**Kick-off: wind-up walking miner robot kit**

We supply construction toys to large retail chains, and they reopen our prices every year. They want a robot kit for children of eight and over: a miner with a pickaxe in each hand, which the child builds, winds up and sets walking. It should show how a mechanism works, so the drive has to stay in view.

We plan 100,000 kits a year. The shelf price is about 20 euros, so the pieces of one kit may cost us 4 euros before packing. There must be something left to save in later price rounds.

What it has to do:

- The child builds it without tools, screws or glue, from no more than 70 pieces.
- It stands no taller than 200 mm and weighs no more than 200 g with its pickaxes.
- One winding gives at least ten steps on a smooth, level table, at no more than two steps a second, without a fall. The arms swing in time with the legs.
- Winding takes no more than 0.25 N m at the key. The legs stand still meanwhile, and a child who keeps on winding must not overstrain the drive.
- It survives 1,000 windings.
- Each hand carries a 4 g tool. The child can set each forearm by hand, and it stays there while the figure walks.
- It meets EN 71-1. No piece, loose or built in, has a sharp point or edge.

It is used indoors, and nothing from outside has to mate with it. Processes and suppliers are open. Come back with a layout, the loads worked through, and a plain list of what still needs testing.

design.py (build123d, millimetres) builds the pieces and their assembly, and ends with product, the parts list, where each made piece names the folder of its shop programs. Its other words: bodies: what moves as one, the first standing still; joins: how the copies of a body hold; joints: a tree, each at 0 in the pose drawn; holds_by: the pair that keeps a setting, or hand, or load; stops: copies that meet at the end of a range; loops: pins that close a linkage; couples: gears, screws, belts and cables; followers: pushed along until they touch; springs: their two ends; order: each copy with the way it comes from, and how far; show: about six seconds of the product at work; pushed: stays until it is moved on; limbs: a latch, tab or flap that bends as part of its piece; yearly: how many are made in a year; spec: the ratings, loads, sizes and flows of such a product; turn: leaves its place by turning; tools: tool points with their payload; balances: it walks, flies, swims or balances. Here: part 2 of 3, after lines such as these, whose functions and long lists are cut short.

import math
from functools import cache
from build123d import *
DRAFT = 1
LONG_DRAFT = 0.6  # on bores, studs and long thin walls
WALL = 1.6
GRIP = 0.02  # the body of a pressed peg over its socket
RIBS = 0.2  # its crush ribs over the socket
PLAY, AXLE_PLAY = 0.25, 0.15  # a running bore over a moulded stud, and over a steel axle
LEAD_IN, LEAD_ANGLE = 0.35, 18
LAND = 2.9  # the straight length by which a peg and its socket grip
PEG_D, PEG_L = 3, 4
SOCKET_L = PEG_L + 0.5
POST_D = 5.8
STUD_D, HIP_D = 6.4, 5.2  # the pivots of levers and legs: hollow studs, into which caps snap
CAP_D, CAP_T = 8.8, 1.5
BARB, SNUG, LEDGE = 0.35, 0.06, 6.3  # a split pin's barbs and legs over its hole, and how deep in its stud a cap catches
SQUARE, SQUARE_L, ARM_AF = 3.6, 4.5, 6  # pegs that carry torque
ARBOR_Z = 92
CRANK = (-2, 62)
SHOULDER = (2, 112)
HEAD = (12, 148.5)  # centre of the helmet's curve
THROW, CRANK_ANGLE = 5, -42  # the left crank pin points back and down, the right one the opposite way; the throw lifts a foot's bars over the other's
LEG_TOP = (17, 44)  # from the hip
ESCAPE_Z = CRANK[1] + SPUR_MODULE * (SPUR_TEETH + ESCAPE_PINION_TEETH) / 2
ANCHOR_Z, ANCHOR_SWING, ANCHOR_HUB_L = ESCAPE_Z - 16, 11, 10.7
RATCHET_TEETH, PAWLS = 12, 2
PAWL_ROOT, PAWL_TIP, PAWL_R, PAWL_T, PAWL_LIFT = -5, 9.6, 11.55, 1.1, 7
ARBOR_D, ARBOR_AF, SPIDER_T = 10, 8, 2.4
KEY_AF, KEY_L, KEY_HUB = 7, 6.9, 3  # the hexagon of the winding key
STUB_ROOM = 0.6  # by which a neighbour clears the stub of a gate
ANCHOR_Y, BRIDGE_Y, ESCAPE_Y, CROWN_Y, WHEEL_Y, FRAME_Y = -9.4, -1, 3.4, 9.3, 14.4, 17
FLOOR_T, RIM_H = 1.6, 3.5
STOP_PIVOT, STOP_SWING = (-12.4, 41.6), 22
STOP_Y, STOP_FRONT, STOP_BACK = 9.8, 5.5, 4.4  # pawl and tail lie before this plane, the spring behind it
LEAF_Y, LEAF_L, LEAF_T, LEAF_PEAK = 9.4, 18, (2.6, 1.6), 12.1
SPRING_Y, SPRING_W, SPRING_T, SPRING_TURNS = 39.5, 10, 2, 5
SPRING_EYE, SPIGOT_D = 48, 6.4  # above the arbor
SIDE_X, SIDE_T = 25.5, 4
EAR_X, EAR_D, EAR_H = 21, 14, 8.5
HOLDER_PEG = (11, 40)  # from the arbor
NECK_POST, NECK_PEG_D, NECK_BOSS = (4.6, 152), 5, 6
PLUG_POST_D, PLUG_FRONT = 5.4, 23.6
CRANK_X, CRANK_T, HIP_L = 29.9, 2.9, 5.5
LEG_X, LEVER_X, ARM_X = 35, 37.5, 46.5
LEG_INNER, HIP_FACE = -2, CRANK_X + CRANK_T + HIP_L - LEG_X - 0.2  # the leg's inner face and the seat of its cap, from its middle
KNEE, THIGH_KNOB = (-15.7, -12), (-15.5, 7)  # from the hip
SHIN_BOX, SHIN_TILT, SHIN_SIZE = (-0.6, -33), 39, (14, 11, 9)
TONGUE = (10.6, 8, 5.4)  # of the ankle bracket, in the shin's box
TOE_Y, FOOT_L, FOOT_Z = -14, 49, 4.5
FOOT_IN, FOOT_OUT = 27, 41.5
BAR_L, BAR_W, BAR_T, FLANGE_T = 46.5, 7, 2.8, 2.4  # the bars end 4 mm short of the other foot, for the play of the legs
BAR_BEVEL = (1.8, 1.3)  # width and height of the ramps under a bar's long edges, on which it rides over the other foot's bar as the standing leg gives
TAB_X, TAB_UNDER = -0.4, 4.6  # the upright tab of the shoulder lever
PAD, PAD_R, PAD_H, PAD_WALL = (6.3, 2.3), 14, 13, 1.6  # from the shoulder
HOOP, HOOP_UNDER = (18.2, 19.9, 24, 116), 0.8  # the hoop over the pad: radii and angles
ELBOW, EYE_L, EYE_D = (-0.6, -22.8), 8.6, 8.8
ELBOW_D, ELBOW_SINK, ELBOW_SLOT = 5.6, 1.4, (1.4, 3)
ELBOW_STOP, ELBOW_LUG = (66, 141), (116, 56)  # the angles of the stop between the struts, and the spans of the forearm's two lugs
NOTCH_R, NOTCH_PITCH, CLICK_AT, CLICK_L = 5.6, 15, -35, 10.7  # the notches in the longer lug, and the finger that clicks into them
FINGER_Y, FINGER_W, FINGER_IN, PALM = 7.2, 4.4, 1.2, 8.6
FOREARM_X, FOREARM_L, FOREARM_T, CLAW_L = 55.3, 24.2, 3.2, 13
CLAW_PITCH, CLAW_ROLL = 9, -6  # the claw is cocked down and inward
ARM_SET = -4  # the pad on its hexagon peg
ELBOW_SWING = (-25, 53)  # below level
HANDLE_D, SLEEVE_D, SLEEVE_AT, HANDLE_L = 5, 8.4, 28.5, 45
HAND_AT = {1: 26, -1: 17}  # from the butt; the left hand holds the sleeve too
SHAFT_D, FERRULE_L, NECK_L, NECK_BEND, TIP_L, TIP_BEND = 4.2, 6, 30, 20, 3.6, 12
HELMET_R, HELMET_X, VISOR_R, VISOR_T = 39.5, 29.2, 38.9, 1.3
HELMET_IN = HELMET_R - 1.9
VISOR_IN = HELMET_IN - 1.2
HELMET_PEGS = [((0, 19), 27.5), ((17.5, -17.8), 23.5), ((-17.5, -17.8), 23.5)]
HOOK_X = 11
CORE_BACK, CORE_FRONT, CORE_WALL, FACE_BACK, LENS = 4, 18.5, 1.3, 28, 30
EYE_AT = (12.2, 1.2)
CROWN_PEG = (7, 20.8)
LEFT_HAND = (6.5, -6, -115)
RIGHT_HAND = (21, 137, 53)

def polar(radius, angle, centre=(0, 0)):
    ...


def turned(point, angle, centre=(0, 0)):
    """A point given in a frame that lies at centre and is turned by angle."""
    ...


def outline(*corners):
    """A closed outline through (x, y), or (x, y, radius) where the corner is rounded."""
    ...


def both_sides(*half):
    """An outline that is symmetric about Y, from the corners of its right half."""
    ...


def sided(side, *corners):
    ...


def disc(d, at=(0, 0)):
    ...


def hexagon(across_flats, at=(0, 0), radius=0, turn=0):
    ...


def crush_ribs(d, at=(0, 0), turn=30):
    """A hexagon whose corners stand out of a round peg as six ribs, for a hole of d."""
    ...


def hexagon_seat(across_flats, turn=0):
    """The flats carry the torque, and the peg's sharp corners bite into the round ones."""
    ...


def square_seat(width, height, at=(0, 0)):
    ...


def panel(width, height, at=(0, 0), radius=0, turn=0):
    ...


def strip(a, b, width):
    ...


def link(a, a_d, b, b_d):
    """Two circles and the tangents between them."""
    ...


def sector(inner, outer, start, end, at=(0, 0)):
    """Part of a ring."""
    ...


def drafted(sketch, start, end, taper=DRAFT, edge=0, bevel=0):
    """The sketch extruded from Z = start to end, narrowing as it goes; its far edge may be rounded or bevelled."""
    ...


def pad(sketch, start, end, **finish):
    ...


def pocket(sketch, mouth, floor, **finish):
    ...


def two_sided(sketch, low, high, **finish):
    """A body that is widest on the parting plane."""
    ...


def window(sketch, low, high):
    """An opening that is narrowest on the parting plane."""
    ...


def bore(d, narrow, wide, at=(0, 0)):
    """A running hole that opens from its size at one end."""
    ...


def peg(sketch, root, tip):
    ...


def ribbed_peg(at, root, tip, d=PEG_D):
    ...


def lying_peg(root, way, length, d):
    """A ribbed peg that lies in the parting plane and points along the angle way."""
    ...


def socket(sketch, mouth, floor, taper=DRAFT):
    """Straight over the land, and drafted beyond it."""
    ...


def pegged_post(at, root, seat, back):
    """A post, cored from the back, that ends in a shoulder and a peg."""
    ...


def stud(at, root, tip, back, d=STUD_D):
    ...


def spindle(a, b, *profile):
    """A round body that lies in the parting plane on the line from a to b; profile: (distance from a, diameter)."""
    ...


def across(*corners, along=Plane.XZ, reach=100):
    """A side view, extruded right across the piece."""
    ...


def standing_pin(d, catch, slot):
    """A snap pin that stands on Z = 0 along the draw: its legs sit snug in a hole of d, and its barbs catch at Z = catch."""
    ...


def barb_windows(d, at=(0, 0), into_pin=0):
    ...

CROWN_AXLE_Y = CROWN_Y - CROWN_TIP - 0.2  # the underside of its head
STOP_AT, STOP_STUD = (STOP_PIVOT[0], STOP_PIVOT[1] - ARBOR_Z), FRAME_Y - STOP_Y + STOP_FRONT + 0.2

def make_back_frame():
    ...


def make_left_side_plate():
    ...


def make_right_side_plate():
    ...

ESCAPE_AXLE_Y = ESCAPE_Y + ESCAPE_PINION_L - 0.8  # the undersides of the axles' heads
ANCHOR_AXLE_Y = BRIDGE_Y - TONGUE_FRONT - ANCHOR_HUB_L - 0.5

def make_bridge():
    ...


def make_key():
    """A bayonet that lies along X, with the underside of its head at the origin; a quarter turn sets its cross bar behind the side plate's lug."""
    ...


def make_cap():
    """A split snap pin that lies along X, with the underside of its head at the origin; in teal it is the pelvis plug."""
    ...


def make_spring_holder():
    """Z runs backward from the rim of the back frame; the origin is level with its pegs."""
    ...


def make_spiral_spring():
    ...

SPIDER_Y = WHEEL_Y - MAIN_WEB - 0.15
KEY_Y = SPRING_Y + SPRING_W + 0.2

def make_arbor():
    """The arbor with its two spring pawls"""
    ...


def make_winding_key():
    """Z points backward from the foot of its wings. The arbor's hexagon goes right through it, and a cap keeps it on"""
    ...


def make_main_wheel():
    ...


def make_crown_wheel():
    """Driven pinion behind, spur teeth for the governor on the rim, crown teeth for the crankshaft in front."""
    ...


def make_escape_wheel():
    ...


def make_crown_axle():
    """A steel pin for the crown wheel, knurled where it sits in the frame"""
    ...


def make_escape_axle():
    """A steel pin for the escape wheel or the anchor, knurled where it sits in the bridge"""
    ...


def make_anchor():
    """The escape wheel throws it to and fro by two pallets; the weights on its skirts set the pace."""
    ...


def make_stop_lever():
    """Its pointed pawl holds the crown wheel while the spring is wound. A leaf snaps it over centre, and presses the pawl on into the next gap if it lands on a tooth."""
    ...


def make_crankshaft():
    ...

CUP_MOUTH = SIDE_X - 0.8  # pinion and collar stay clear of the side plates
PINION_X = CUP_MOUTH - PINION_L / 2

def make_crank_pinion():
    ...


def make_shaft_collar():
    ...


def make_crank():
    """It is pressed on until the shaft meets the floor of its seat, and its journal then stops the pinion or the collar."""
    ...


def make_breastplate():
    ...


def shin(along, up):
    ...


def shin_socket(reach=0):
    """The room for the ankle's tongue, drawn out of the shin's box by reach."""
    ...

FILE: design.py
@cache
def make_left_leg():
    inner, blade = LEG_INNER, 2.2
    wide, tall, thick = SHIN_SIZE
    with BuildPart() as part:
        # Lattice bar up to the shoulder lever
        add(two_sided(outline((-1.5, 12), (0.6, 25.5, 3), (10, 45.5), (20.5, 40.5), (16.6, 23, 6), (6.5, 3), (-1.5, 3)), inner, blade))
        add(two_sided(disc(11, LEG_TOP), inner, blade))
        for corners in (((10.4, 40.6), (8.8, 37), (12, 36.4), (12.4, 37.8)), ((8, 35.4), (6.4, 32), (9, 31.4), (11.6, 34.8)), ((5.6, 30.2), (3.6, 26), (4.6, 26), (7, 30)),
                        ((13.4, 35.4), (11, 31.2), (15.6, 29.2), (17.2, 36.4)), ((2.6, 22.6), (1.4, 16.6), (5, 16.6), (4.8, 20.6)), ((7, 18.8), (6.6, 10), (11.4, 18.6))):
            window(outline(*corners), inner, blade)
        pad(disc(8.6, (10, 25)), blade, 3, edge=0.4)
        window(link((10, 23.8), 2.8, (10, 26.2), 2.8), inner, 3)
        # Thigh, knee and calf: a shell that is open on the inner side
        thigh = outline((-5, 17.4), (-14, 10.4), (-16.8, 4.5), (-16.6, -8), (-14.6, -15.5), (-7.4, -19.5), (-3.6, -28), (3.8, -24), (3.2, -20.5), (-5, -12.5), (-4.6, -9.6), (1.5, -7.6), (7, 0), (2, 14))
        pad(thigh, 0, 4.4, bevel=0.7)
        pad(thigh, 0, inner)
        add(two_sided(disc(5.4, THIGH_KNOB), inner, 5.4, edge=0.6))
        add(two_sided(disc(9, KNEE), inner - 0.4, 5.8, edge=0.6))
        pad(disc(5.4, KNEE), 5.8, 6.3)
        pad(disc(3, KNEE), 6.3, 7, edge=0.6)
        for k in range(4):
            add(two_sided(panel(1.5, 3, turned((2.5 * k, 0), -142, (-5.6, 16.5)), 0.5, 38), inner, 4.8, edge=0.4))
        for k in range(3):
            add(two_sided(panel(1.5, 5, turned((3 * k, 0), -45, (-3, -15.4)), 0.5, -45), inner, 4.8, edge=0.4))
        for a, b in (((-13.6, 1), (-13.4, -6)), ((-10.8, 2), (-10.4, -7))):
            pocket(strip(a, b, 1.3), 4.4, 3.7)
        for corners in (((-5.4, 15.2), (-12.6, 9.4), (-15, 4), (-15, -2.4), (-6.4, -2.4), (-5.4, 3), (-1.4, 6), (3, 5.6), (0.6, 12.8)), ((-15, -3.6), (-15, -7.4), (-10.6, -8.6), (-6.8, -6.4), (-6, -3.6)),
                        ((-10.2, -9.8), (-6.4, -7.8), (-6.4, -12.6), (-9.4, -16.4), (-11.4, -15.2)), ((-5.8, -14), (1.6, -21), (1.8, -23.2), (-2.8, -25.8), (-6, -18.6), (-8.2, -17.2))):
            pocket(outline(*corners), inner, 2.4)
        pocket(sector(4.5, 6.3, 225, 280), inner, 1.6)
        pocket(disc(5.8, KNEE), inner - 0.4, 4)
        pocket(disc(2.6, THIGH_KNOB), inner, 3.6)
        pocket(disc(CAP_D + 0.8), 4.4, HIP_FACE)
        # Each bore narrows the way its stud does.
        pocket(disc(HIP_D + PLAY), inner, HIP_FACE, taper=LONG_DRAFT)
        pocket(disc(STUD_D + PLAY, LEG_TOP), blade, inner, taper=LONG_DRAFT)
        # Shock absorber in front of the shin
        add(spindle((-16.2, -15), shin(-4.6, tall / 2), (0, 3.6), (4.4, 3.6), (4.4, 2.6), (6, 2.6), (6.4, 7), (7.4, 7), (7.8, 4.2), (8.8, 4.2), (9.2, 7), (10.2, 7), (10.6, 2.6), (16.4, 2.6)))
        add(two_sided(outline(shin(-6.8, 5), shin(-6, 8.2), shin(-3.4, 8.2), shin(-2, 5)), -2, 2, edge=0.5))
        # Box for the ankle's tongue
        add(two_sided(panel(wide, tall, SHIN_BOX, 0.6, SHIN_TILT), -thick / 2, thick / 2, edge=0.4))
        add(two_sided(panel(wide + 2.4, 1.4, shin(0, 0.7 - tall / 2), 0.5, SHIN_TILT), -thick / 2 - 0.6, thick / 2 + 0.6, taper=LONG_DRAFT))
        add(shin_socket(1), mode=Mode.SUBTRACT)
        for side in (1, -1):
            pocket(panel(3.4, 6.4, shin(side * 3.1, -0.4), turn=SHIN_TILT), thick / 2, TONGUE[2] / 2 - 0.1)
            pocket(panel(2, 5.6, shin(side * 4.2, -0.2), turn=SHIN_TILT), -thick / 2, 0.6 - thick / 2)
        pocket(panel(3.8, 6.6, shin(0, -0.5), turn=SHIN_TILT), -thick / 2, 0.1 - TONGUE[2] / 2)
    return part.part


@cache
def make_right_leg():
    return mirror(make_left_leg(), Plane.XY)


LEFT_HIP = polar(THROW, CRANK_ANGLE, CRANK)
TOE = (TOE_Y - LEFT_HIP[0], FOOT_Z - LEFT_HIP[1])  # the ankle bracket's origin, from the hip


def ankle(along, up):
    """From the mouth of the shin's box, on the ankle bracket."""
    x, y = shin(along, up - SHIN_SIZE[1] / 2)
    return (x - TOE[0], y - TOE[1])


@cache
def make_left_ankle_bracket():
    half, inner, outer = 3.4, FOOT_IN - LEG_X, FOOT_OUT - LEG_X
    wide, long, thick = TONGUE
    lead_in = across((-2, -thick), (long - 3, -thick), (long + 1, 1 - thick / 2), (long + 1, thick / 2 - 1), (long - 3, thick), (-2, thick), along=Plane.YZ)
    with BuildPart() as part:
        add(two_sided(outline((0, -3.2), (FOOT_L, -3.2), (FOOT_L, 3.2), (29, 8.4, 3), ankle(5, -1), ankle(-5, -1), (13.4, 7.2, 2), (0, 3.2)), -half, half))
        add(two_sided(panel(13.6, 1.5, ankle(0, -0.8), 0.5, SHIN_TILT), -4.2, 4.2, taper=LONG_DRAFT))
        tongue = outline(*[ankle(u * wide / 2 - u * c, v) for u, c, v in ((1, 0, -0.5), (1, 0, long - 0.6), (1, 0.6, long), (-1, 0.6, long), (-1, 0, long - 0.6), (-1, 0, -0.5))])
        add(two_sided(tongue, -thick / 2, thick / 2, taper=0) & Pos(*ankle(0, 0)) * Rot(0, 0, SHIN_TILT) * lead_in)
        for side in (1, -1):
            pocket(panel(3, 5.6, ankle(side * 2.2, 3.8), turn=SHIN_TILT), -thick / 2, 0.9)
        # Lattice on the inner side, two flutes on the outer
        for corners in (((6, -1.6), (43, -1.6), (43, 0.8), (6, 0.8)), ((7, 2.1), (14.2, 2.1), (14.2, 5.8), (7, 3.6)), ((17.2, 2.1), (26.6, 2.1), (21.9, 5.4)), ((15.5, 2.6), (20.8, 6.2), (16.6, 9.2), (15.5, 7.4)),
                        ((28.2, 2.6), (28.2, 7.2), (26.6, 9.4), (23, 6.2)), ((21.9, 7), (26, 10.6), (22.8, 16.9), (16.6, 11.9), (16.6, 11)), ((29.5, 2.1), (43, 2.1), (43, 3.3), (29.5, 6.8))):
            pocket(outline(*corners), -half, half - WALL)
        for u in (-1.9, 1.9):
            pocket(link(ankle(u, -3), 1.8, (ankle(u, -3)[0] + 0.8, 7.4), 1.6), half, half - 0.7)
        # Ribbed tubes for the rail and the bars
        for x in (0, FOOT_L):
            add(two_sided(disc(7.6, (x, 0)), inner, outer, taper=LONG_DRAFT))
            for turn in (0, 90):
                add(two_sided(panel(8.8, 2.6, (x, 0), 0.5, turn), inner + 0.4, outer - 0.4, taper=LONG_DRAFT))
            for mouth in (inner, outer):
                seat = mouth - math.copysign(SQUARE_L + 0.4, mouth)
                socket(square_seat(SQUARE, SQUARE, (x, 0)), mouth, seat)
            pocket(disc(SQUARE - 0.2, (x, 0)), inner + SQUARE_L, outer - SQUARE_L - 2, taper=LONG_DRAFT)
    return part.part


@cache
def make_right_ankle_bracket():
    return mirror(make_left_ankle_bracket(), Plane.XY)


def foot_flange(top):
    """The round-topped flange and square peg of a bar or rail; the peg points along X from the origin."""
    with BuildPart() as part:
        add(two_sided(panel(FLANGE_T, 8.8, (-FLANGE_T / 2, 0)), -FOOT_Z, top + 0.2, taper=LONG_DRAFT) & across((-4.6, -9), (4.6, -9), (4.3, top, 3.2), (-4.3, top, 3.2), along=Plane.YZ))
        add(Rot(0, 90, 0) * drafted(panel(SQUARE, SQUARE), -0.5, SQUARE_L, taper=0, bevel=LEAD_IN))
    return part.solid()


BAR_EDGE = BAR_BEVEL[1] - FOOT_Z  # the level at which a bar is widest


@cache
def make_foot_bar():
    top, flat = BAR_T - FOOT_Z, BAR_W / 2 - BAR_BEVEL[0]
    with BuildPart() as part:
        add(foot_flange(7.2))
        sole = outline((-1, BAR_W / 2), (5 - BAR_L, BAR_W / 2), (-BAR_L, 1.2, 1), (-BAR_L, -1.2, 1), (5 - BAR_L, -BAR_W / 2), (-1, -BAR_W / 2))
        add(drafted(sole, BAR_EDGE, top, edge=0.5) & across((1, -9), (1, 0), (9 - BAR_L, 0), (-BAR_L - 1, top - 1.6), (-BAR_L - 1, -9)))
        add(drafted(sole, BAR_EDGE, -FOOT_Z) & across((-BAR_W / 2, BAR_EDGE), (-flat, -FOOT_Z), (flat, -FOOT_Z), (BAR_W / 2, BAR_EDGE), along=Plane.YZ))
        pad(panel(1.8, 2.4, (-FLANGE_T, 0)), top, 6, taper=3)
        for x in (-10.5, -22, -33.5):
            pocket(panel(9.6, 2.4, (x, 0), 0.8), top, top - 1.2)
    return part.part


@cache
def make_foot_rail():
    """Its pegs point along X, toward the figure's middle."""
    reach, end = 6.9, FOOT_L / 2
    with BuildPart() as part:
        for side in (1, -1):
            with Locations((0, side * end)):
                add(foot_flange(5.8))
        half = [(-reach, end + 2.4, 0.8), (-1.2, end + 4), (-1.2, end + 2.1), (WALL - reach, end + 1)]
        add(two_sided(outline(*half, *[(c[0], -c[1], *c[2:]) for c in reversed(half)]), -FOOT_Z, 4, edge=0.3))
    return part.part


# Arms

LEVER = (LEFT_HIP[0] + LEG_TOP[0] - SHOULDER[0], LEFT_HIP[1] + LEG_TOP[1] - SHOULDER[1])
SHOULDER_STUD, TOP_STUD = SIDE_X - LEVER_X - 0.2, LEG_X + LEG_INNER - LEVER_X - 0.2


@cache
def make_left_shoulder_lever():
    end = ARM_X - LEVER_X
    with BuildPart() as part:
        pad(link((0, 0), 10.8, LEVER, 9), 0, 2.6, edge=0.6)
        pad(disc(9.8), 2.6, end, edge=0.6)
        pad(link((TAB_X, 3), 4.2, (TAB_X, 9), 4.2), TAB_UNDER, end - 0.3, edge=1)
        pad(panel(4.2, 2, (TAB_X, 4.9)), TAB_UNDER, 0, taper=LONG_DRAFT)  # a rib under the tab, so that it needs no slide
        socket(hexagon_seat(ARM_AF, ARM_SET), end, end - SQUARE_L - 0.4)
        stud((0, 0), 0, SHOULDER_STUD, end - SQUARE_L - 0.4)
        stud(LEVER, 0, TOP_STUD, 2.6)
    return part.part


@cache
def make_right_shoulder_lever():
    return mirror(make_left_shoulder_lever(), Plane.XY)


@cache
def pad_dome(inset, floor=0):
    """The shoulder pad's skin, moved inward by inset."""
    r, top = PAD_R - inset, PAD_H - inset
    with BuildPart() as part:
        with BuildSketch(Plane.XZ) as section:
            with BuildLine():
                Polyline((0, top), (0, floor), (r, floor), (r - 0.25, top - 2.3))
                RadiusArc((r - 0.25, top - 2.3), (0, top), -(r - 0.25) ** 2 / 4.6 - 1.15)
            make_face()
            fillet(section.vertices().sort_by_distance((r, top - 2.3, 0))[0], 1.8 - inset / 2)
        revolve(axis=Axis.Z)
    return Pos(*PAD) * Rot(0, 0, -40) * part.solid()


def hoop_slope(lift):
    """All that lies under the hoop, which climbs outward toward its rear end."""
    return across((-20, -1 + lift), (PAD[0], lift), (PAD[0] + 19, 5 + lift), (40, 5 + lift), (40, -20), (-20, -20))


@cache
def make_left_upper_arm():
    with BuildPart() as part:
        add(pad_dome(0))
        for k in range(5):
            a = 181 - 13.5 * k
            add(drafted(strip(polar(16, a, PAD), polar(9.6, a - 6 + 3 * k, PAD), 1.4), 0, PAD_H) & pad_dome(-1.1))
        add(drafted(outline((0.6, 2), (2.6, -1.4), (1.4, -7.4), (-0.4, -6.6), (-0.2, -1), (-1.4, -0.6)), 8, 15) & pad_dome(-0.5))
        # Struts down to the elbow, the rear one with a tread
        pad(outline((-7.2, -1), (-10, -14), (-3, -21), (-1, -19.3), (-7, -13.2), (-4.6, -4)), 0, 5.6, bevel=0.6)
        pad(strip((10.6, -8.6), (1.2, -21.2), 4), 0, 4.4, bevel=0.5)
        for k in range(3):
            pad(panel(3.6, 3.4, turned((4.4 * k, 0), -127, (12.4, -11.4)), 0, -127), 0, 6, bevel=0.5)
        pad(disc(EYE_D, ELBOW), 0, EYE_L)
        # The spring finger that holds the forearm in its notches
        finger = [(4.6, CLICK_L + 3.4), (4.6, CLICK_L), (6.9, CLICK_L, 0.5), (6.5, 1), (NOTCH_R - 0.1, 0, 0.3), (6.5, -1), (7.9, -1, 0.4), (8.3, CLICK_L + 1.6), (6.6, CLICK_L + 3.4)]
        pad(outline(*[(*turned(c[:2], CLICK_AT, ELBOW), *c[2:]) for c in finger]), 0, EYE_L - 0.2, taper=LONG_DRAFT)
        # Hoop on its post
        add(drafted(sector(*HOOP, PAD), -1, 10) & (hoop_slope(4.4) - hoop_slope(HOOP_UNDER)))
        pad(strip(polar(13, 94, PAD), polar(19, 94, PAD), 2.6), 0, 4)
        add(pad_dome(PAD_WALL, -1), mode=Mode.SUBTRACT)
        # Sunk field with two bosses, and the slot under it
        add(drafted(link((10.6, 4.6), 12, (0.6, 8), 9.6), 15, 8) - pad_dome(0.6), mode=Mode.SUBTRACT)
        for at in ((11.2, 5.4), (3.4, 8.2)):
            add(drafted(disc(6.1, at), PAD_H - 4, PAD_H + 1, edge=0.7) - pad_dome(PAD_WALL, -1))
            pocket(disc(2.8, at), PAD_H + 1, PAD_H - 4)
        pocket(outline((11.4, -2.8), (4.2, -0.4), (2.8, -8.6), (4.6, -8.8)), PAD_H + 1, PAD_H - 6)
        # Column, ribs and hexagon peg for the shoulder lever
        add(drafted(disc(7.7), PAD_H, 0) & pad_dome(1))
        for end in ((-7.4, 0.6), (17.5, 8.6), (-1.2, -8.6)):
            add(drafted(strip((0, 0), end, 1.3), PAD_H, 0, taper=LONG_DRAFT) & pad_dome(1))
        peg(hexagon(ARM_AF), 0, -SQUARE_L)
        pocket(disc(3), -SQUARE_L, PAD_H - 4, taper=LONG_DRAFT)
        # Eye: counterbore for the barbs, and the stop of the forearm
        bore(ELBOW_D, ELBOW_SINK, ELBOW_SINK + LAND, ELBOW)
        bore(ELBOW_D + 0.2, ELBOW_SINK + LAND, EYE_L, ELBOW)
        pocket(disc(ELBOW_D + 2 * BARB + 0.5, ELBOW), 0, ELBOW_SINK)
        pad(sector(3.8, 6.2, *ELBOW_STOP, ELBOW), 0, EYE_L - 0.2)
    return part.part


@cache
def make_right_upper_arm():
    return mirror(make_left_upper_arm(), Plane.XY)


CLAW = Pos(-FOREARM_L, 0) * Rot(0, 0, CLAW_PITCH) * Pos(-CLAW_L, 0)  # on the forearm, where the handle lies along Y
ROLL = Rot(CLAW_ROLL, 0, 0)
ELBOW_CATCH = ARM_X + ELBOW_SINK - 0.2 - FOREARM_X


def claw_seat(d, y, width):
    """A seat for the handle, with a ridge across it that presses."""
    return spindle((0, y), (0, 99), (-width / 2, d - GRIP), (-0.25, d - GRIP), (0, d - RIBS), (0.25, d - GRIP), (width / 2, d - GRIP))


def claw(seat_d):
    """Two fingers and a thumb round the handle; seat_d is what the upper finger takes."""
    side_view = [(CLAW_L + 1, 0), (CLAW_L + 1, 2.6), (9, 6.8), (-3, 6.6), (-6.6, 4.6), (-6.6, FINGER_IN), (5.4, FINGER_IN), (6.6, 0)]
    low, high = FINGER_Y - FINGER_W / 2, FINGER_Y + FINGER_W / 2
    half = [(CLAW_L + 0.8, 2.8), (8.4, high + 0.6), (-4.6, high), (-6.2, high - 1.2), (-6.2, low + 1), (-4.8, low), (6.6, low + 0.4), (PALM, 2.6)]
    thumb = both_sides((2.8, -CLAW_L - 0.8), (2.6, -PALM), (2.2, -6.6), (2.1, 4.8), (1.1, 6.2))
    with BuildPart() as part:
        add(two_sided(outline(*half, *[(x, -y) for x, y in reversed(half)]), -2, 9) & ROLL * across(*side_view))
        add(two_sided(Rot(0, 0, 90) * thumb, -8, 1) & ROLL * across(*[(x, -z) for x, z in side_view]))
        for y, z in ((FINGER_Y + 0.2, 1), (-FINGER_Y - 0.2, 1), (0, -1)):
            pocket(link((-2.2, y), 1.7, (7, y), 1.7), 8 * z, 5.7 * z + y * math.tan(math.radians(CLAW_ROLL)))
        for side in (1, -1):
            groove = drafted(link((7.4, side * FINGER_Y), 1.5, (10.7, side * 2.6), 1.5), 9, 1.5)
            add(groove - ROLL * Pos(0, 0, -0.9) * across(*side_view), mode=Mode.SUBTRACT)
        pocket(panel(1.6, 6, (10.7, 0)), 8, 0.8)
        pocket(panel(1.6, 2.6, (10.7, 0)), -8, -0.8)
        for d, y in ((seat_d, FINGER_Y), (HANDLE_D, 0), (HANDLE_D, -FINGER_Y)):
            add(ROLL * claw_seat(d, y, FINGER_W + 2), mode=Mode.SUBTRACT)
    return part.solid()


def forearm(seat_d, notch):
    """Points along -X from the elbow, and clicks in at notch degrees below level and at each pitch from there."""
    inner, wrist = -2.4, -FOREARM_L
    with BuildPart() as part:
        pad(disc(12.4), 0, FOREARM_T, bevel=0.6)
        pad(disc(3.6), FOREARM_T, FOREARM_T + 1, edge=0.5)
        pad(outline((-3, 5), (-8, 5.6), (-15, 3.8), (wrist, 2.9), (wrist, -2.9), (-15.5, -4.6), (2.2, -11.4, 0.6), (3, -8.6), (-0.5, -5.4)), 0, FOREARM_T - 0.3, bevel=0.5)
        pad(outline((-8, 5.6), (-15, 3.8), (wrist, 2.9), (wrist, -2.9), (-15.5, -4.6), (-13.4, -1), (-8, 1.6)), 0, inner)
        for k in range(4):
            rib = link((-5.6 - 2.5 * k, 1.4 - 0.5 * k), 1.4, (-7.6 - 2.5 * k, 6 - 0.6 * k), 1.4)
            pad(rib, 0, FOREARM_T + 0.7, edge=0.5)
            if k:
                pad(rib, 0, inner - 0.2)
        pad(outline((-2.2, -8.8), (-7.6, -0.8), (-14.6, -4.2)), FOREARM_T - 0.9, FOREARM_T + 0.2)
        window(outline((-4.8, -6.6), (-8, -2), (-12.2, -3.9)), inner, FOREARM_T + 0.2)
        for side in (1, -1):
            pocket(panel(3.8, 3, (-19.4, -0.3)), FOREARM_T if side > 0 else inner, 0.9 * side)
        add(CLAW * claw(seat_d))
        # The elbow's pin
        for sketch in barb_windows(ELBOW_D):
            pocket(sketch, 0, FOREARM_T, taper=-DRAFT)
        add(standing_pin(ELBOW_D, ELBOW_CATCH, ELBOW_SLOT))
        # Two lugs that meet the stop, the longer one notched
        lowest, highest = ELBOW_STOP[0] + ARM_SET - ELBOW_SWING[1], ELBOW_STOP[1] + ARM_SET - ELBOW_SWING[0]
        pad(sector(4.6, 6.2, lowest - ELBOW_LUG[0], lowest), 0, -4, taper=LONG_DRAFT)
        pad(sector(4.6, 6.2, highest, highest + ELBOW_LUG[1]), 0, -4, taper=LONG_DRAFT)
        for k in range(-2, 4):
            at = CLICK_AT + ARM_SET - notch - k * NOTCH_PITCH
            pocket(outline(polar(NOTCH_R, at), polar(6.3, at - 7.3), polar(6.3, at + 7.3)), -4, 0, taper=LONG_DRAFT)
    return part.part


@cache
def make_left_forearm():
    return forearm(SLEEVE_D, LEFT_HAND[0] - LEVER_TURN[1])


@cache
def make_right_forearm():
    return mirror(forearm(HANDLE_D, RIGHT_HAND[0] - LEVER_TURN[-1]), Plane.XY)


# Pickaxe. The grip and the shaft lie along X, the head's socket along Y.


def pick_socket(mouth, toward, depth, reach=1):
    """A seat for a peg of the pickaxe's shaft, cored on to depth."""
    return spindle(mouth, toward, (-reach, SHAFT_D), (5, SHAFT_D), (depth, SHAFT_D - 0.03 * (depth - 5)))


GRIP_SOCKET = ((HANDLE_L, 0), (0, 0), HANDLE_L - SLEEVE_AT - 1.6)
HEAD_SOCKET = ((0, 0), (0, 1), 10.4)


@cache
def make_pickaxe_grip():
    with BuildPart() as part:
        add(spindle((0, 0), (1, 0), (0, 3), (1, HANDLE_D), (SLEEVE_AT, HANDLE_D), (SLEEVE_AT + 0.3, SLEEVE_D), (HANDLE_L - 1, SLEEVE_D), (HANDLE_L, SLEEVE_D - 2.4)))
        for side in (1, -1):
            for k in range(6):
                pocket(panel(3.3, 2.2, (3.6 + 4.45 * k, 0)), side * HANDLE_D / 2, side * 0.7)
            for y, floor in ((-2.4, 2.4), (0, 3.2), (2.4, 2.4)):
                pocket(panel(7, 1.3, (HANDLE_L - 5.2, y)), side * SLEEVE_D / 2, side * floor)
        add(pick_socket(*GRIP_SOCKET), mode=Mode.SUBTRACT)
    return part.part


SHAFT_NECK = polar(NECK_L, NECK_BEND, (FERRULE_L, 0))
SHAFT_END = polar(TIP_L, TIP_BEND, SHAFT_NECK)


@cache
def make_pickaxe_shaft():
    with BuildPart() as part:
        add(spindle((0, 0), (1, 0), (0, 5.4), (1.2, 5.4), (1.6, SHAFT_D), (4.2, SHAFT_D), (4.6, 5.2), (FERRULE_L + 0.7, 5.2), (FERRULE_L + 0.9, 3)))
        add(spindle((FERRULE_L, 0), SHAFT_NECK, (0, SHAFT_D), (NECK_L, SHAFT_D)))
        add(spindle(SHAFT_NECK, SHAFT_END, (-0.5, SHAFT_D - 0.3), (0, SHAFT_D + 0.2), (TIP_L - 1.2, SHAFT_D + 0.2), (TIP_L - 0.8, 5.2), (TIP_L, 5.2)))
        for side in (1, -1):
            pocket(link(polar(2.6, NECK_BEND, (FERRULE_L, 0)), 1.4, polar(NECK_L - 2, NECK_BEND, (FERRULE_L, 0)), 1.4), side * SHAFT_D / 2, side * 1.2)
        add(lying_peg((0, 0), 180, 4.6, SHAFT_D))
        add(lying_peg(SHAFT_END, TIP_BEND, 4.6, SHAFT_D))
    return part.part


@cache
def make_pickaxe_head():
    teeth = [p for k in range(5) for p in ((31 - 4.4 * k, -2.2 + 1.15 * k, 0.6), (28.5 - 4.4 * k, -4 + 1.15 * k, 0.6))]
    with BuildPart() as part:
        add(spindle((0, 0), (0, 1), (0, 6), (0.2, 9.4), (1.6, 9.4), (2, 7.8), (3, 7.8), (3.3, SLEEVE_D), (11.2, SLEEVE_D), (12, 6.4)))
        # Serrated blade and adze
        add(two_sided(outline((3, 3.8), (3, 6.4), (17.6, 3.6), (18, 7.2), (34.6, 0.8, 1.5), (36, -2.6, 1), (33.2, -5, 0.8), *teeth, (8, 2.8)), -1.2, 1.2, edge=0.4))
        add(two_sided(outline((-3, 10.2), (-7, 10.6), (-9.4, 15.6), (-19.4, 16, 1), (-19.6, -6, 1), (-15, -9, 1), (-12.8, -6.4), (-14.8, -3), (-15.2, 9.4, 0.6), (-11.6, 9.2), (-9.4, 6.2), (-3, 5.8)), -1.2, 1.2, edge=0.4))
        # Two rams with their eyes
        for a, b in (((6.5, 9), (18.5, 6.6)), ((-9.3, 6.8), (-13.9, -5))):
            add(spindle(a, b, (0, 1.8), (3.6, 1.8), (3.8, 2.9), (8.6, 2.9), (8.8, 1.8), (math.dist(a, b), 1.8)))
        for at, d in (((5.6, 9), 4), ((18.5, 6.6), 3.8), ((-9.3, 6.8), 3.8), ((-13.9, -5), 4.2), ((-7.7, 12.8), 5.2)):
            add(two_sided(disc(d, at), -1.8, 1.8, edge=0.4))
            for side in (1, -1):
                pocket(disc(d - 2.2, at), side * 1.8, side * 1)
        # Flutes in the socket, and the sunk edge of the adze
        for side in (1, -1):
            for x, floor in ((-2.4, 2.4), (0, 3.2), (2.4, 2.4)):
                pocket(panel(1.3, 6, (x, 7.2)), side * SLEEVE_D / 2, side * floor)
            pocket(outline((-11, 10.4), (-11, 11.4), (-17, 11.6), (-17, -3), (-16, -3), (-16.1, 10.5)), side * 1.2, side * 0.8)
        add(pick_socket(*HEAD_SOCKET), mode=Mode.SUBTRACT)
    return part.part


# Head. The origin is the centre of the helmet's curve, and Z points forward.


@cache
def ball(radius):
    with BuildPart() as part:
        Sphere(radius, rotation=(0, 90, 0))
    return Rot(0, 0, 90) * part.solid()


def curved(sketch, inner, outer, taper=DRAFT):
    """An outline seen from the front, between two spheres."""
    return (drafted(sketch, 16, 42, taper=taper) & ball(outer)) - ball(inner)


def visor_outline(grow=0):
    g = grow
    return both_sides((4.6 - g / 2, -12.4 - g), (7.3 - g / 2, -15.1 - g), (17, -13.8 - g, 30), (24.6, -11.4 - g), (26.9 + min(g, 0.35), -8.4 - g), (26.9 + min(g, 0.35), 9 + g), (25.6, 13.2 + g), (19, 16.6 + g, 20), (11.3 - g / 2, 18.4 + g), (6.2 - g / 2, 13.5 + g))


def goggles(grow=0):
    g = grow
    return both_sides((3.2 - g / 3, -1 - g, 4), (10.4, -6.4 - g, 5 + g), (19.2 + g, -5 - g, 5 + g), (19.2 + g, 7 + g, 5.5 + g))


@cache
def make_helmet():
    with BuildPart() as part:
        rim = both_sides((5, -24.9, 30), (17, -22.6, 30), (27.2, -16.6, 4), (HELMET_X, -12.4, 4), (HELMET_X, 16, 1), (26.6, 16.8, 4), (16, 22.8, 30), (5, 24.9, 30))
        add(drafted(rim, 16, 42) & ball(HELMET_R))
        fillet(part.faces().filter_by(GeomType.SPHERE).edges(), 0.9)
        add(ball(HELMET_IN), mode=Mode.SUBTRACT)
        # Raised brow and chin, with the vent
        add(curved(both_sides((3, 17.6), (4.4, 19.6), (4.4, 22.2), (15.6, 20.2), (17.4, 21.2), (14, 22.9), (4, 24.3)), HELMET_R - 1, HELMET_R + 0.6))
        add(curved(both_sides((4, -24.3), (16.4, -21.8), (17.4, -16), (6.9, -17.1), (4.1, -13.2)), HELMET_R - 1, HELMET_R + 0.6))
        pocket(both_sides((4, -22.2), (12.8, -20.6), (12.2, -18.6), (3.8, -20), (2.2, -15.2)), 42, 20, taper=LONG_DRAFT)
        for side in (1, -1):
            # Temple and jaw blocks, the cheek with its recess for the ear, and the hook over the crown
            add(curved(sided(side, (26.4, 16.4), (23.4, 17.8), (23, 15.4), (26.2, 13.6), (27.4, 9.4), (28.6, 11.6), (28.6, 15.2)), HELMET_R - 1, HELMET_R + 0.9))
            add(curved(sided(side, (27.3, -8.6), (28.7, -7.6), (28.7, -12.4), (26.8, -15.8), (25, -11.9)), HELMET_R - 1, HELMET_R + 0.6))
            ear_recess = across((-8.6, 19), (-4.4, 22.8, 4), (3.6, 22.8, 4), (9, 19), along=Plane.YZ)
            add((drafted(panel(1.7, 27, (side * (HELMET_X - 1.05), 1.8)), 30, 20, taper=LONG_DRAFT) & ball(HELMET_R - 1)) - ear_recess)
            add((drafted(panel(2.9, 6.4, (side * HOOK_X, 25.7)), 20, 29) & across((20, 0), (20, 28.6), (26.8, 27.2), (29.2, 24.8), (29.2, 0), along=Plane.YZ)) - ball(HELMET_IN))
            pad(panel(2.6, 1.7, (side * HOOK_X, 27.85)), 25, 15.6, taper=LONG_DRAFT)
        pocket(visor_outline(), 42, 20, taper=0)
        # Room in the left cheek for the stub of the visor's gate
        add(drafted(panel(2 * STUB_ROOM, 7.4, (HELMET_X - 1.9, 0)), 20, 28) & ball(HELMET_IN), mode=Mode.SUBTRACT)
        for at, seat in HELMET_PEGS:
            add(drafted(disc(POST_D, at), 36, seat, taper=LONG_DRAFT) & ball(HELMET_R - 1))
            socket(disc(PEG_D, at), seat, seat + PEG_L + 0.2)
    return part.part


@cache
def make_visor():
    """Its flange lies behind the helmet's opening, and the rim of the goggle face keeps it there."""
    with BuildPart() as part:
        add(curved(visor_outline(-0.1), VISOR_IN, VISOR_R, taper=0))
        add(curved(visor_outline(1), VISOR_IN, HELMET_IN, taper=LONG_DRAFT))
        add(curved(both_sides((4.6, -10.6), (8, -13.3), (23.6, -9.9), (25.1, -7.6), (25.1, 8.6), (24.2, 11.8), (12, 16.3), (7, 11.8)), 30, VISOR_R - VISOR_T), mode=Mode.SUBTRACT)
        add(curved(goggles(1.3) - goggles(), VISOR_R - 0.6, VISOR_R + 0.5, taper=0))
    return part.part


@cache
def make_goggle_face():
    with BuildPart() as part:
        add(drafted(goggles(2.6), FACE_BACK, 38) & ball(VISOR_R - VISOR_T - 0.1))
        pocket(goggles(-0.2), 38, LENS)
        # Breathing mask with its two filters
        pad(both_sides((3, -13.4), (10, -12.6, 1.5), (11, -6), (3, -2)), FACE_BACK, LENS + 0.4)
        pad(both_sides((5.4, -19.6, 1), (6.6, -12)), FACE_BACK, FACE_BACK + 1.5)
        pocket(both_sides((4.1, -18.3), (4.8, -13.8)), FACE_BACK + 1.5, FACE_BACK)
        mask = (0, -6.6)
        pad(disc(8, mask), LENS, 34.8, edge=0.7)
        pocket(disc(5, mask), 34.8, 33.9)
        pad(disc(2.6, mask), 33.9, 34.8, edge=0.6)
        pocket(disc(4.6, mask), FACE_BACK, 32.4)
        for side in (1, -1):
            pad(link((side * 8.9, -9.2), 3.6, (side * 7.8, -11.2), 3.6), LENS, 32.6, edge=0.6)
            pad(strip((side * 3, -8), (side * 8, -10.2), 2), LENS, 32, edge=0.5)
            bore(PEG_D + RIBS + 0.1, FACE_BACK, LENS, (side * EYE_AT[0], EYE_AT[1]))
    return part.part


@cache
def make_eye():
    """Its stem holds the face on the head core."""
    with BuildPart() as part:
        pad(link((0.4, 0), 8.2, (-3.6, 0), 5.2), 0, 2.2, edge=0.5)
        pad(disc(5.4), 2.2, 2.8)
        pocket(disc(3.8), 2.8, 2.2)
        with PolarLocations(2.3, 3):
            pocket(panel(1.4, 1), 2.8, 2.2)
        pad(disc(2), 2.2, 2.9, edge=0.5)
        for sketch in (disc(PEG_D + GRIP), crush_ribs(PEG_D)):
            pad(sketch, 0, FACE_BACK - LENS, taper=0)
        ribbed_peg((0, 0), FACE_BACK - LENS, FACE_BACK - LENS - PEG_L)
    return part.part


def core_outline(inset=0):
    i = inset
    return both_sides((21 - i, -21.4 + i, 3 - i), (21 - i, 19.6 - i / 2, 2.5 - i), (15.6 - i / 2, 24.6 - i, 2.5 - i))

@cache
def make_head_core():
    with BuildPart() as part:
        pad(core_outline(), CORE_BACK, CORE_FRONT, bevel=0.6)
        pocket(core_outline(CORE_WALL), CORE_BACK, CORE_FRONT - CORE_WALL)
        for side in (1, -1):
            # Flap and ear boss with its clip
            pad(panel(CORE_WALL, 20, (side * (21 - CORE_WALL / 2), 0.5)), CORE_BACK, CORE_BACK - 3)
            add(Pos(0, 0, CORE_BACK) * spindle((side * 20, 0), (side * 99, 0), (0, 8.4), (3.2, 8.4), (4, 6.8)))
            pad(panel(1.4, 4.2, (side * 24.4, 0)), CORE_BACK, CORE_BACK + 2.6)
            pad(panel(1.2, 20, (side * 21.1, 0.5)), CORE_BACK, 10)
            pad(panel(2.2, 6.2, (side * 21.5, 0)), CORE_BACK, 14, edge=0.4)
            # Two steps above the ear, and the lamp under the crown
            for a, b in (((21.2, 12.8), (21.2, 16)), ((21, 19.8), (17.4, 23.2))):
                pad(link((side * a[0], a[1]), 2.2, (side * b[0], b[1]), 2.2), CORE_BACK, 11, edge=0.6)
            pad(sided(side, (13.2, 17.6, 1), (20, 17.6, 1), (20, 19.4, 1), (15.4, 23.7, 1), (13.2, 23.7, 1)), CORE_FRONT - 1, CORE_FRONT + 4.4, edge=0.8)
            pocket(sided(side, (14.4, 18.8), (18.8, 18.8), (14.9, 22.5), (14.4, 22.5)), CORE_FRONT - CORE_WALL, CORE_FRONT + 3.2)
            pocket(panel(1.6, 4.4, (side * 22, 0)), CORE_BACK - 4.2, CORE_BACK + 1.6)
            ribbed_peg((side * CROWN_PEG[0], CROWN_PEG[1]), CORE_FRONT, CORE_FRONT + PEG_L)
            eye = (side * EYE_AT[0], EYE_AT[1])
            pad(disc(POST_D + 0.4, eye), CORE_FRONT, FACE_BACK, taper=LONG_DRAFT, bevel=0.3)
            socket(disc(PEG_D, eye), FACE_BACK, FACE_BACK - SOCKET_L)
            pocket(disc(PEG_D - 0.2, eye), FACE_BACK - SOCKET_L, CORE_FRONT, taper=LONG_DRAFT)
        # Posts for the helmet and seats for the neck
        for at, seat in HELMET_PEGS:
            pegged_post(at, CORE_FRONT - 1, seat, CORE_FRONT - CORE_WALL)
        for side in (1, -1):
            at = (side * NECK_POST[0], NECK_POST[1] - HEAD[1])
            pad(disc(NECK_PEG_D + 3, at), CORE_FRONT - 1, CORE_FRONT - NECK_BOSS)
            pocket(disc(NECK_PEG_D, at), CORE_FRONT, CORE_FRONT - NECK_BOSS, taper=-DRAFT)
    return part.part


@cache
def make_helmet_crown():
    with BuildPart() as part:
        pad(both_sides((18.6, 26.8, 3), (29, 19.2, 1.5), (28.6, 16.6), (26.6, 17.1), (26.4, 18.6), (17.8, 24.9)), 0, 3.9)
        for side in (1, -1):
            pad(panel(1.6, 3.4, (side * 28.5, 18.9), 0.4), 0, 6.4, edge=0.3)
            at = (side * CROWN_PEG[0], CROWN_PEG[1])
            pad(link(at, 5.8, (at[0], 23.6), 5.8), 0, 3.4)
            socket(disc(PEG_D, at), 0, 3.4, -DRAFT)
            pocket(disc(PEG_D + 2 * LEAD_IN, at), 0, LEAD_IN + 0.1, taper=45)
    return part.part


# Places


def facing(y, z, x=0):
    """A piece whose Z points forward."""
    return Pos(x, y, z) * Rot(90, 0, 0)


def backward(y, z, x=0):
    return Pos(x, y, z) * Rot(90, 180, 0)


def sideways(x, at, turn=0):
    """A piece whose X runs backward and whose Z points to the figure's left, turned about Z."""
    return Pos(x, *at) * Rot(0, 90, 90) * Rot(0, 0, turn)


def bearing(a, b):
    return math.degrees(math.atan2(b[1] - a[1], b[0] - a[0]))


def leg_top(hip):
    """Where the leg on this crank pin meets its shoulder lever."""
    lever, leg, span = math.hypot(*LEVER), math.hypot(*LEG_TOP), math.dist(SHOULDER, hip)
    return polar(lever, bearing(SHOULDER, hip) + math.degrees(math.acos((span**2 + lever**2 - leg**2) / (2 * span * lever))), SHOULDER)


FLIP, UPRIGHT = Rot(180, 0, 0), Rot(0, -90, 0)
HIP = {side: polar(side * THROW, CRANK_ANGLE, CRANK) for side in (1, -1)}
TOP = {side: leg_top(HIP[side]) for side in (1, -1)}
LEG_TURN = {side: bearing(HIP[side], TOP[side]) - bearing((0, 0), LEG_TOP) for side in (1, -1)}
LEVER_TURN = {side: bearing(SHOULDER, TOP[side]) - bearing((0, 0), LEVER) for side in (1, -1)}
ELBOW_AT = {side: turned(ELBOW, LEVER_TURN[side] + ARM_SET, SHOULDER) for side in (1, -1)}
HAND = {1: LEFT_HAND, -1: RIGHT_HAND}


def outward(side, x, at, turn=0):
    """A piece that serves on both sides, with its Z away from the middle."""
    return sideways(side * x, at, turn) * (Pos() if side > 0 else FLIP)


def on_foot(side, x, along):
    return sideways(side * x, HIP[side], LEG_TURN[side]) * Pos(TOE[0] + along, TOE[1])


def pegged_in_foot(side, x, along, way):
    """A bar or rail, upright, with its pegs toward +x (way 1) or -x."""
    return on_foot(side, x, along) * Rot(-90, 0, -90 * way)


def claw_place(side):
    """Y runs along the handle toward the pickaxe's head: upward in the left hand, downward in the right."""
    return sideways(side * FOREARM_X, ELBOW_AT[side], HAND[side][0]) * CLAW * Rot(side * CLAW_ROLL + 90 - 90 * side, 0, 0)


def grip_place(side):
    return claw_place(side) * Pos(0, -HAND_AT[side]) * Rot(0, 0, 90)


def shaft_place(side):
    return grip_place(side) * Pos(HANDLE_L, 0) * Rot(HAND[side][1], 0, 0)


def pick_place(side):
    return shaft_place(side) * Pos(*SHAFT_END) * Rot(0, 0, TIP_BEND) * Rot(HAND[side][2], 0, 0) * Rot(0, 0, -90)


if __name__ == "__main__":
    head, sides = facing(*HEAD), (1, -1)
    assembly = Compound(children=[
        facing(FRAME_Y, ARBOR_Z) * make_back_frame(),  # Back frame-1
        sideways(SIDE_X, SHOULDER) * make_left_side_plate(),  # Left side plate-1
        sideways(-SIDE_X, SHOULDER) * make_right_side_plate(),  # Right side plate-1
        facing(BRIDGE_Y, ARBOR_Z) * make_bridge(),  # Bridge-1
        *[sideways(s * EAR_X, (BRIDGE_Y - EAR_H, ARBOR_Z), 180) * make_key() for s in sides],  # Key
        facing(0, ARBOR_Z) * make_breastplate(),  # Breastplate-1
        backward(FRAME_Y + RIM_H, ARBOR_Z + HOLDER_PEG[1]) * make_spring_holder(),  # Spring holder-1
        facing(SPRING_Y + SPRING_W / 2, ARBOR_Z) * make_spiral_spring(),  # Spiral spring-1
        facing(SPIDER_Y, ARBOR_Z) * make_arbor(),  # Arbor-1
        backward(KEY_Y + KEY_HUB, ARBOR_Z) * make_winding_key(),  # Winding key-1
        facing(WHEEL_Y, ARBOR_Z) * make_main_wheel(),  # Main wheel-1
        facing(CROWN_Y, CRANK[1]) * make_crown_wheel(),  # Crown wheel-1
        facing(CROWN_AXLE_Y, CRANK[1]) * make_crown_axle(),  # Crown axle-1
        facing(ESCAPE_Y, ESCAPE_Z) * make_escape_wheel(),  # Escape wheel-1
        backward(ESCAPE_AXLE_Y, ESCAPE_Z) * make_escape_axle(),  # Escape axle-1
        facing(ANCHOR_AXLE_Y, ANCHOR_Z) * make_escape_axle(),  # Escape axle-2
        facing(ANCHOR_Y, ANCHOR_Z) * make_anchor(),  # Anchor-1
        facing(-PLUG_FRONT, CRANK[1]) * UPRIGHT * make_cap(),  # Pelvis plug-1
        facing(STOP_Y, STOP_PIVOT[1], STOP_PIVOT[0]) * make_stop_lever(),  # Stop lever-1
        sideways(0, CRANK, CRANK_ANGLE) * make_crankshaft(),  # Crankshaft-1
        sideways(PINION_X, CRANK, CRANK_ANGLE) * make_crank_pinion(),  # Crank pinion-1
        sideways(-CUP_MOUTH, CRANK, CRANK_ANGLE) * make_shaft_collar(),  # Shaft collar-1
        *[outward(s, CRANK_X, CRANK, bearing(CRANK, HIP[s])) * make_crank() for s in sides],  # Crank
        *[outward(s, CRANK_X + CRANK_T + HIP_L, HIP[s]) * UPRIGHT * make_cap() for s in sides],  # Cap
        *[outward(s, LEG_X + LEG_INNER - 0.2, TOP[s]) * FLIP * UPRIGHT * make_cap() for s in sides],  # Cap
        *[outward(s, SIDE_X - 0.2, SHOULDER) * FLIP * UPRIGHT * make_cap() for s in sides],  # Cap
        backward(KEY_Y + KEY_L, ARBOR_Z) * UPRIGHT * make_cap(),  # Cap-7
        facing(FRAME_Y - STOP_STUD, STOP_PIVOT[1], STOP_PIVOT[0]) * UPRIGHT * make_cap(),  # Cap-8
        backward(SPRING_Y + SPRING_W + 0.2, ARBOR_Z + SPRING_EYE) * UPRIGHT * make_cap(),  # Cap-9
        sideways(LEG_X, HIP[1], LEG_TURN[1]) * make_left_leg(),  # Left leg-1
        sideways(-LEG_X, HIP[-1], LEG_TURN[-1]) * make_right_leg(),  # Right leg-1
        on_foot(1, LEG_X, 0) * make_left_ankle_bracket(),  # Left ankle bracket-1
        on_foot(-1, LEG_X, 0) * make_right_ankle_bracket(),  # Right ankle bracket-1
        *[pegged_in_foot(s, FOOT_IN, y, s) * make_foot_bar() for s in sides for y in (0, FOOT_L)],  # Foot bar
        *[pegged_in_foot(s, FOOT_OUT, FOOT_L / 2, -s) * make_foot_rail() for s in sides],  # Foot rail
        sideways(LEVER_X, SHOULDER, LEVER_TURN[1]) * make_left_shoulder_lever(),  # Left shoulder lever-1
        sideways(-LEVER_X, SHOULDER, LEVER_TURN[-1]) * make_right_shoulder_lever(),  # Right shoulder lever-1
        sideways(ARM_X, SHOULDER, LEVER_TURN[1] + ARM_SET) * make_left_upper_arm(),  # Left upper arm-1
        sideways(-ARM_X, SHOULDER, LEVER_TURN[-1] + ARM_SET) * make_right_upper_arm(),  # Right upper arm-1
        sideways(FOREARM_X, ELBOW_AT[1], LEFT_HAND[0]) * make_left_forearm(),  # Left forearm-1
        sideways(-FOREARM_X, ELBOW_AT[-1], RIGHT_HAND[0]) * make_right_forearm(),  # Right forearm-1
        *[grip_place(s) * make_pickaxe_grip() for s in sides],  # Pickaxe grip
        *[shaft_place(s) * make_pickaxe_shaft() for s in sides],  # Pickaxe shaft
        *[pick_place(s) * make_pickaxe_head() for s in sides],  # Pickaxe head
        head * make_head_core(),  # Head core-1
        head * Pos(0, 0, CORE_FRONT) * make_helmet_crown(),  # Helmet crown-1
        head * make_goggle_face(),  # Goggle face-1
        *[head * Pos(s * EYE_AT[0], EYE_AT[1], LENS) * Rot(0, 0, 90 - 90 * s) * make_eye() for s in sides],  # Eye
        head * make_visor(),  # Visor-1
        head * make_helmet(),  # Helmet-1
    ])

TEAL, GREY, ORANGE, GREEN, CLEAR = "#00897f plastic", "#c3c8ce plastic", "#ffa21f plastic", "#a6cc0a clear", "#e6eef0 clear"
POM = "acetal (POM)"
MOULDINGS = {
    ("ABS", CLEAR): ["Back frame", "Breastplate"],  # so that the wheels stay in view
    ("ABS", TEAL): ["Left side plate", "Right side plate", "Key", "Winding key", "Shaft collar", "Left ankle bracket", "Right ankle bracket", "Left upper arm", "Right upper arm", "Head core", "Goggle face"],
    ("ABS", GREY): ["Bridge", "Spring holder", "Left leg", "Right leg", "Foot bar", "Foot rail", "Left shoulder lever", "Right shoulder lever", "Left forearm", "Right forearm", "Helmet", "Helmet crown", "Eye"],
    ("PC", GREEN): ["Visor", "Pickaxe grip", "Pickaxe shaft", "Pickaxe head"],
    (POM, ORANGE): ["Spiral spring"],
    (POM, GREY): ["Arbor", "Crown wheel", "Anchor", "Stop lever", "Cap"],
    (POM, TEAL): ["Crank", "Pelvis plug"],
    ("PA6", TEAL): ["Main wheel", "Crank pinion"],
    ("PA6", GREY): ["Escape wheel"],
    ("stainless steel 304", "stainless steel"): ["Crankshaft", "Crown axle", "Escape axle"],
}


def point(place, *at):
    return list((place * Pos(*at)).position)


def direction(place, *way):
    return [round(a - b, 6) for a, b in zip(point(place, *way), point(place, 0, 0, 0))]


def put(copy, way, travel):
    return {"put": [copy], "from": way, "travel": travel}


def group(name, first, *steps):
    return {"group": name, "steps": [{"put": [first]}, *steps]}


FRONT, BACK, LEFT, RIGHT = [0, -1, 0], [0, 1, 0], [1, 0, 0], [-1, 0, 0]
SIDES = [(1, "Left", "left", 1), (-1, "Right", "right", 2)]  # side, its two spellings, and the number of its copies
ARBOR_AT, SHOW_WIND = [0, WHEEL_Y, ARBOR_Z], 180
ELBOW_RANGE = {side: [end + LEVER_TURN[side] - HAND[side][0] for end in ELBOW_SWING] for side in (1, -1)}


def limb_steps(side, Side, name, n):
    out, inward, grip = [side, 0, 0], [-side, 0, 0], grip_place(side)
    return [
        group(f"{name} leg", f"{Side} leg-1",
              put(f"{Side} ankle bracket-1", direction(sideways(0, HIP[side], LEG_TURN[side] + SHIN_TILT), 0, -1, 0), 20),
              put(f"Foot rail-{n}", out, 15), put(f"Foot bar-{2 * n - 1}", inward, 15), put(f"Foot bar-{2 * n}", inward, 15),
              put(f"{Side} shoulder lever-1", out, 25), put(f"Cap-{2 + n}", inward, 15)),
        put(f"@{name} leg", out, 90), put(f"Cap-{n}", out, 20),
        {"put": [f"Cap-{4 + n}"], "path": [[-8.5 * side, 0, 0], [0, 0, 70]]},
        group(f"{name} arm", f"{Side} upper arm-1", put(f"{Side} forearm-1", out, 20)),
        put(f"@{name} arm", out, 30),
        group(f"{name} pickaxe", f"Pickaxe grip-{n}",
              put(f"Pickaxe shaft-{n}", direction(grip, 1, 0, 0), 15), put(f"Pickaxe head-{n}", direction(pick_place(side), 0, 1, 0), 15)),
        put(f"@{name} pickaxe", direction(grip, 1, 0, 0), 40),
    ]


def pawl(k):
    """One spring pawl of the arbor, as a limb."""
    angle = 360 * k / PAWLS
    corners = [turned((x, y), angle) for x in (PAWL_ROOT + 2.5, PAWL_TIP + 0.1) for y in (PAWL_R - PAWL_T - 0.1, PAWL_R + 0.1)]
    box = [[f(c[0] for c in corners), f(c[1] for c in corners), z] for f, z in ((min, -0.1), (max, SPIDER_T + 0.1))]
    root = point(facing(SPIDER_Y, ARBOR_Z), *turned((PAWL_ROOT, PAWL_R - PAWL_T / 2), angle), SPIDER_T / 2)
    return {"name": f"pawl {k + 1}", "of": "Arbor-1", "box": box, "at": root, "axis": BACK, "range": [0, PAWL_LIFT]}


def stop_leaf():
    box = [[-3, LEAF_Y - LEAF_T[0] / 2 - 0.1, -STOP_BACK - 0.1], [LEAF_L - 1, LEAF_PEAK + 0.1, 0.1]]
    root = point(facing(STOP_Y, STOP_PIVOT[1], STOP_PIVOT[0]), LEAF_L, LEAF_Y, -STOP_BACK / 2)
    return {"name": "stop leaf", "of": "Stop lever-1", "box": box, "at": root, "axis": FRONT, "range": [0, 5]}


def elbow_finger(side, Side, name, _):
    low, high = sorted((-0.1 * side, EYE_L * side))
    box = [[ELBOW[0] + EYE_D / 2 + 0.05, ELBOW[1] - 6, low], [ELBOW[0] + 12, ELBOW[1] + 1.6, high]]
    root = point(sideways(side * ARM_X, SHOULDER, LEVER_TURN[side] + ARM_SET), *turned((7.6, CLICK_L), CLICK_AT, ELBOW), side * EYE_L / 2)
    return {"name": f"{name} elbow finger", "of": f"{Side} upper arm-1", "box": box, "at": root, "axis": LEFT, "range": [0, 3.5]}


product = {
    "name": "Wind-up walking miner robot kit, a toy",
    "yearly": 100000,
    "pieces": {name: {"folder": "cap" if name == "Pelvis plug" else name.lower().replace(" ", "_"), "material": material, "finish": finish} for (material, finish), names in MOULDINGS.items() for name in names},
    "bodies": {
        "frame": ["Back frame-1"],
        "crank": ["Crankshaft-1", "Crank pinion-1", "Shaft collar-1", "Crank-1", "Crank-2", "Cap-1", "Cap-2"],
        "crown wheel": ["Crown wheel-1"],
        "main wheel": ["Main wheel-1"],
        "arbor": ["Arbor-1", "Winding key-1", "Cap-7"],
        "escape wheel": ["Escape wheel-1"],
        "anchor": ["Anchor-1"],
        "stop lever": ["Stop lever-1"],
        **{f"{name} leg": [f"{Side} leg-1", f"{Side} ankle bracket-1", f"Foot rail-{n}", f"Foot bar-{2 * n - 1}", f"Foot bar-{2 * n}"] for _, Side, name, n in SIDES},
        **{f"{name} arm": [f"{Side} shoulder lever-1", f"{Side} upper arm-1", f"Cap-{2 + n}", f"Cap-{4 + n}"] for _, Side, name, n in SIDES},
        **{f"{name} forearm": [f"{Side} forearm-1", f"Pickaxe grip-{n}", f"Pickaxe shaft-{n}", f"Pickaxe head-{n}"] for _, Side, name, n in SIDES},
    },
    # Each peg holds by ribs or corners that stand 0.2 over its socket; they are drawn uncrushed, and the axles without their knurls
    "joins": [
        *[[a, b, "snap"] for a, b in [("Cap-7", "Arbor-1"), ("Cap-8", "Back frame-1"), ("Cap-9", "Spring holder-1"), ("Pelvis plug-1", "Bridge-1"), ("Head core-1", "Back frame-1")]],
        *[[a, b, "snap"] for _, Side, _, n in SIDES for a, b in [
            (f"{Side} side plate-1", "Back frame-1"), (f"Cap-{n}", f"Crank-{n}"), (f"Cap-{2 + n}", f"{Side} shoulder lever-1"), (f"Cap-{4 + n}", f"{Side} shoulder lever-1")]],
        *[[a, b, "press"] for a, b in [
            ("Spring holder-1", "Back frame-1"), ("Crown axle-1", "Back frame-1"), ("Escape axle-1", "Bridge-1"), ("Escape axle-2", "Bridge-1"), ("Breastplate-1", "Bridge-1"),
            ("Crank pinion-1", "Crankshaft-1"), ("Shaft collar-1", "Crankshaft-1"), ("Helmet crown-1", "Head core-1"), ("Helmet-1", "Head core-1")]],
        *[[a, b, "press"] for _, Side, _, n in SIDES for a, b in [
            (f"Key-{n}", f"{Side} side plate-1"), (f"Crank-{n}", "Crankshaft-1"), (f"Eye-{n}", "Head core-1"), (f"{Side} upper arm-1", f"{Side} shoulder lever-1"),
            (f"{Side} ankle bracket-1", f"{Side} leg-1"), (f"Foot rail-{n}", f"{Side} ankle bracket-1"), (f"Foot bar-{2 * n - 1}", f"{Side} ankle bracket-1"), (f"Foot bar-{2 * n}", f"{Side} ankle bracket-1"),
            (f"Pickaxe shaft-{n}", f"Pickaxe grip-{n}"), (f"Pickaxe head-{n}", f"Pickaxe shaft-{n}"), (f"Pickaxe grip-{n}", f"{Side} forearm-1")]],
    ],
    "joints": [
        {"name": "crank", "type": "hinge", "on": "frame", "moves": "crank", "at": [0, *CRANK], "axis": LEFT},
        {"name": "crown wheel", "type": "hinge", "on": "frame", "moves": "crown wheel", "at": [0, CROWN_Y, CRANK[1]], "axis": FRONT},
        {"name": "main wheel", "type": "hinge", "on": "frame", "moves": "main wheel", "at": ARBOR_AT, "axis": FRONT},
        {"name": "wind", "type": "hinge", "on": "main wheel", "moves": "arbor", "at": ARBOR_AT, "axis": FRONT},
        {"name": "escape wheel", "type": "hinge", "on": "frame", "moves": "escape wheel", "at": [0, ESCAPE_Y, ESCAPE_Z], "axis": FRONT},
        # The teeth throw the anchor 6 degrees each way, 4.5 with the play of both axles taken up, and it flies on until its other pallet meets the wheel.
        {"name": "anchor", "type": "hinge", "on": "frame", "moves": "anchor", "at": [0, ANCHOR_Y, ANCHOR_Z], "axis": FRONT, "range": [-ANCHOR_SWING, ANCHOR_SWING]},
        {"name": "stop lever", "type": "hinge", "on": "frame", "moves": "stop lever", "at": [STOP_PIVOT[0], STOP_Y, STOP_PIVOT[1]], "axis": BACK, "range": [0, STOP_SWING], "holds_by": ["Stop lever-1", "Back frame-1"]},
        *[joint for side, Side, name, _ in SIDES for joint in (
            {"name": f"{name} hip", "type": "hinge", "on": "crank", "moves": f"{name} leg", "at": [side * LEG_X, *HIP[side]], "axis": LEFT},
            {"name": f"{name} shoulder", "type": "hinge", "on": "frame", "moves": f"{name} arm", "at": [side * LEG_X, *SHOULDER], "axis": LEFT},
            {"name": f"{name} elbow", "type": "hinge", "on": f"{name} arm", "moves": f"{name} forearm", "at": [side * FOREARM_X, *ELBOW_AT[side]], "axis": LEFT,
             "range": ELBOW_RANGE[side], "holds_by": [f"{Side} forearm-1", f"{name} elbow finger"]})],
    ],
    "stops": [
        *[{"joint": "stop lever", "at": end, "between": ["Stop lever-1", "Back frame-1"]} for end in (0, STOP_SWING)],
        *[{"joint": f"{name} elbow", "at": end, "between": [f"{Side} forearm-1", f"{Side} upper arm-1"]} for side, Side, name, _ in SIDES for end in ELBOW_RANGE[side]],
    ],
    "loops": [{"between": [f"{name} leg", f"{name} arm"], "at": [side * LEG_X, *TOP[side]], "axis": LEFT} for side, _, name, _ in SIDES],
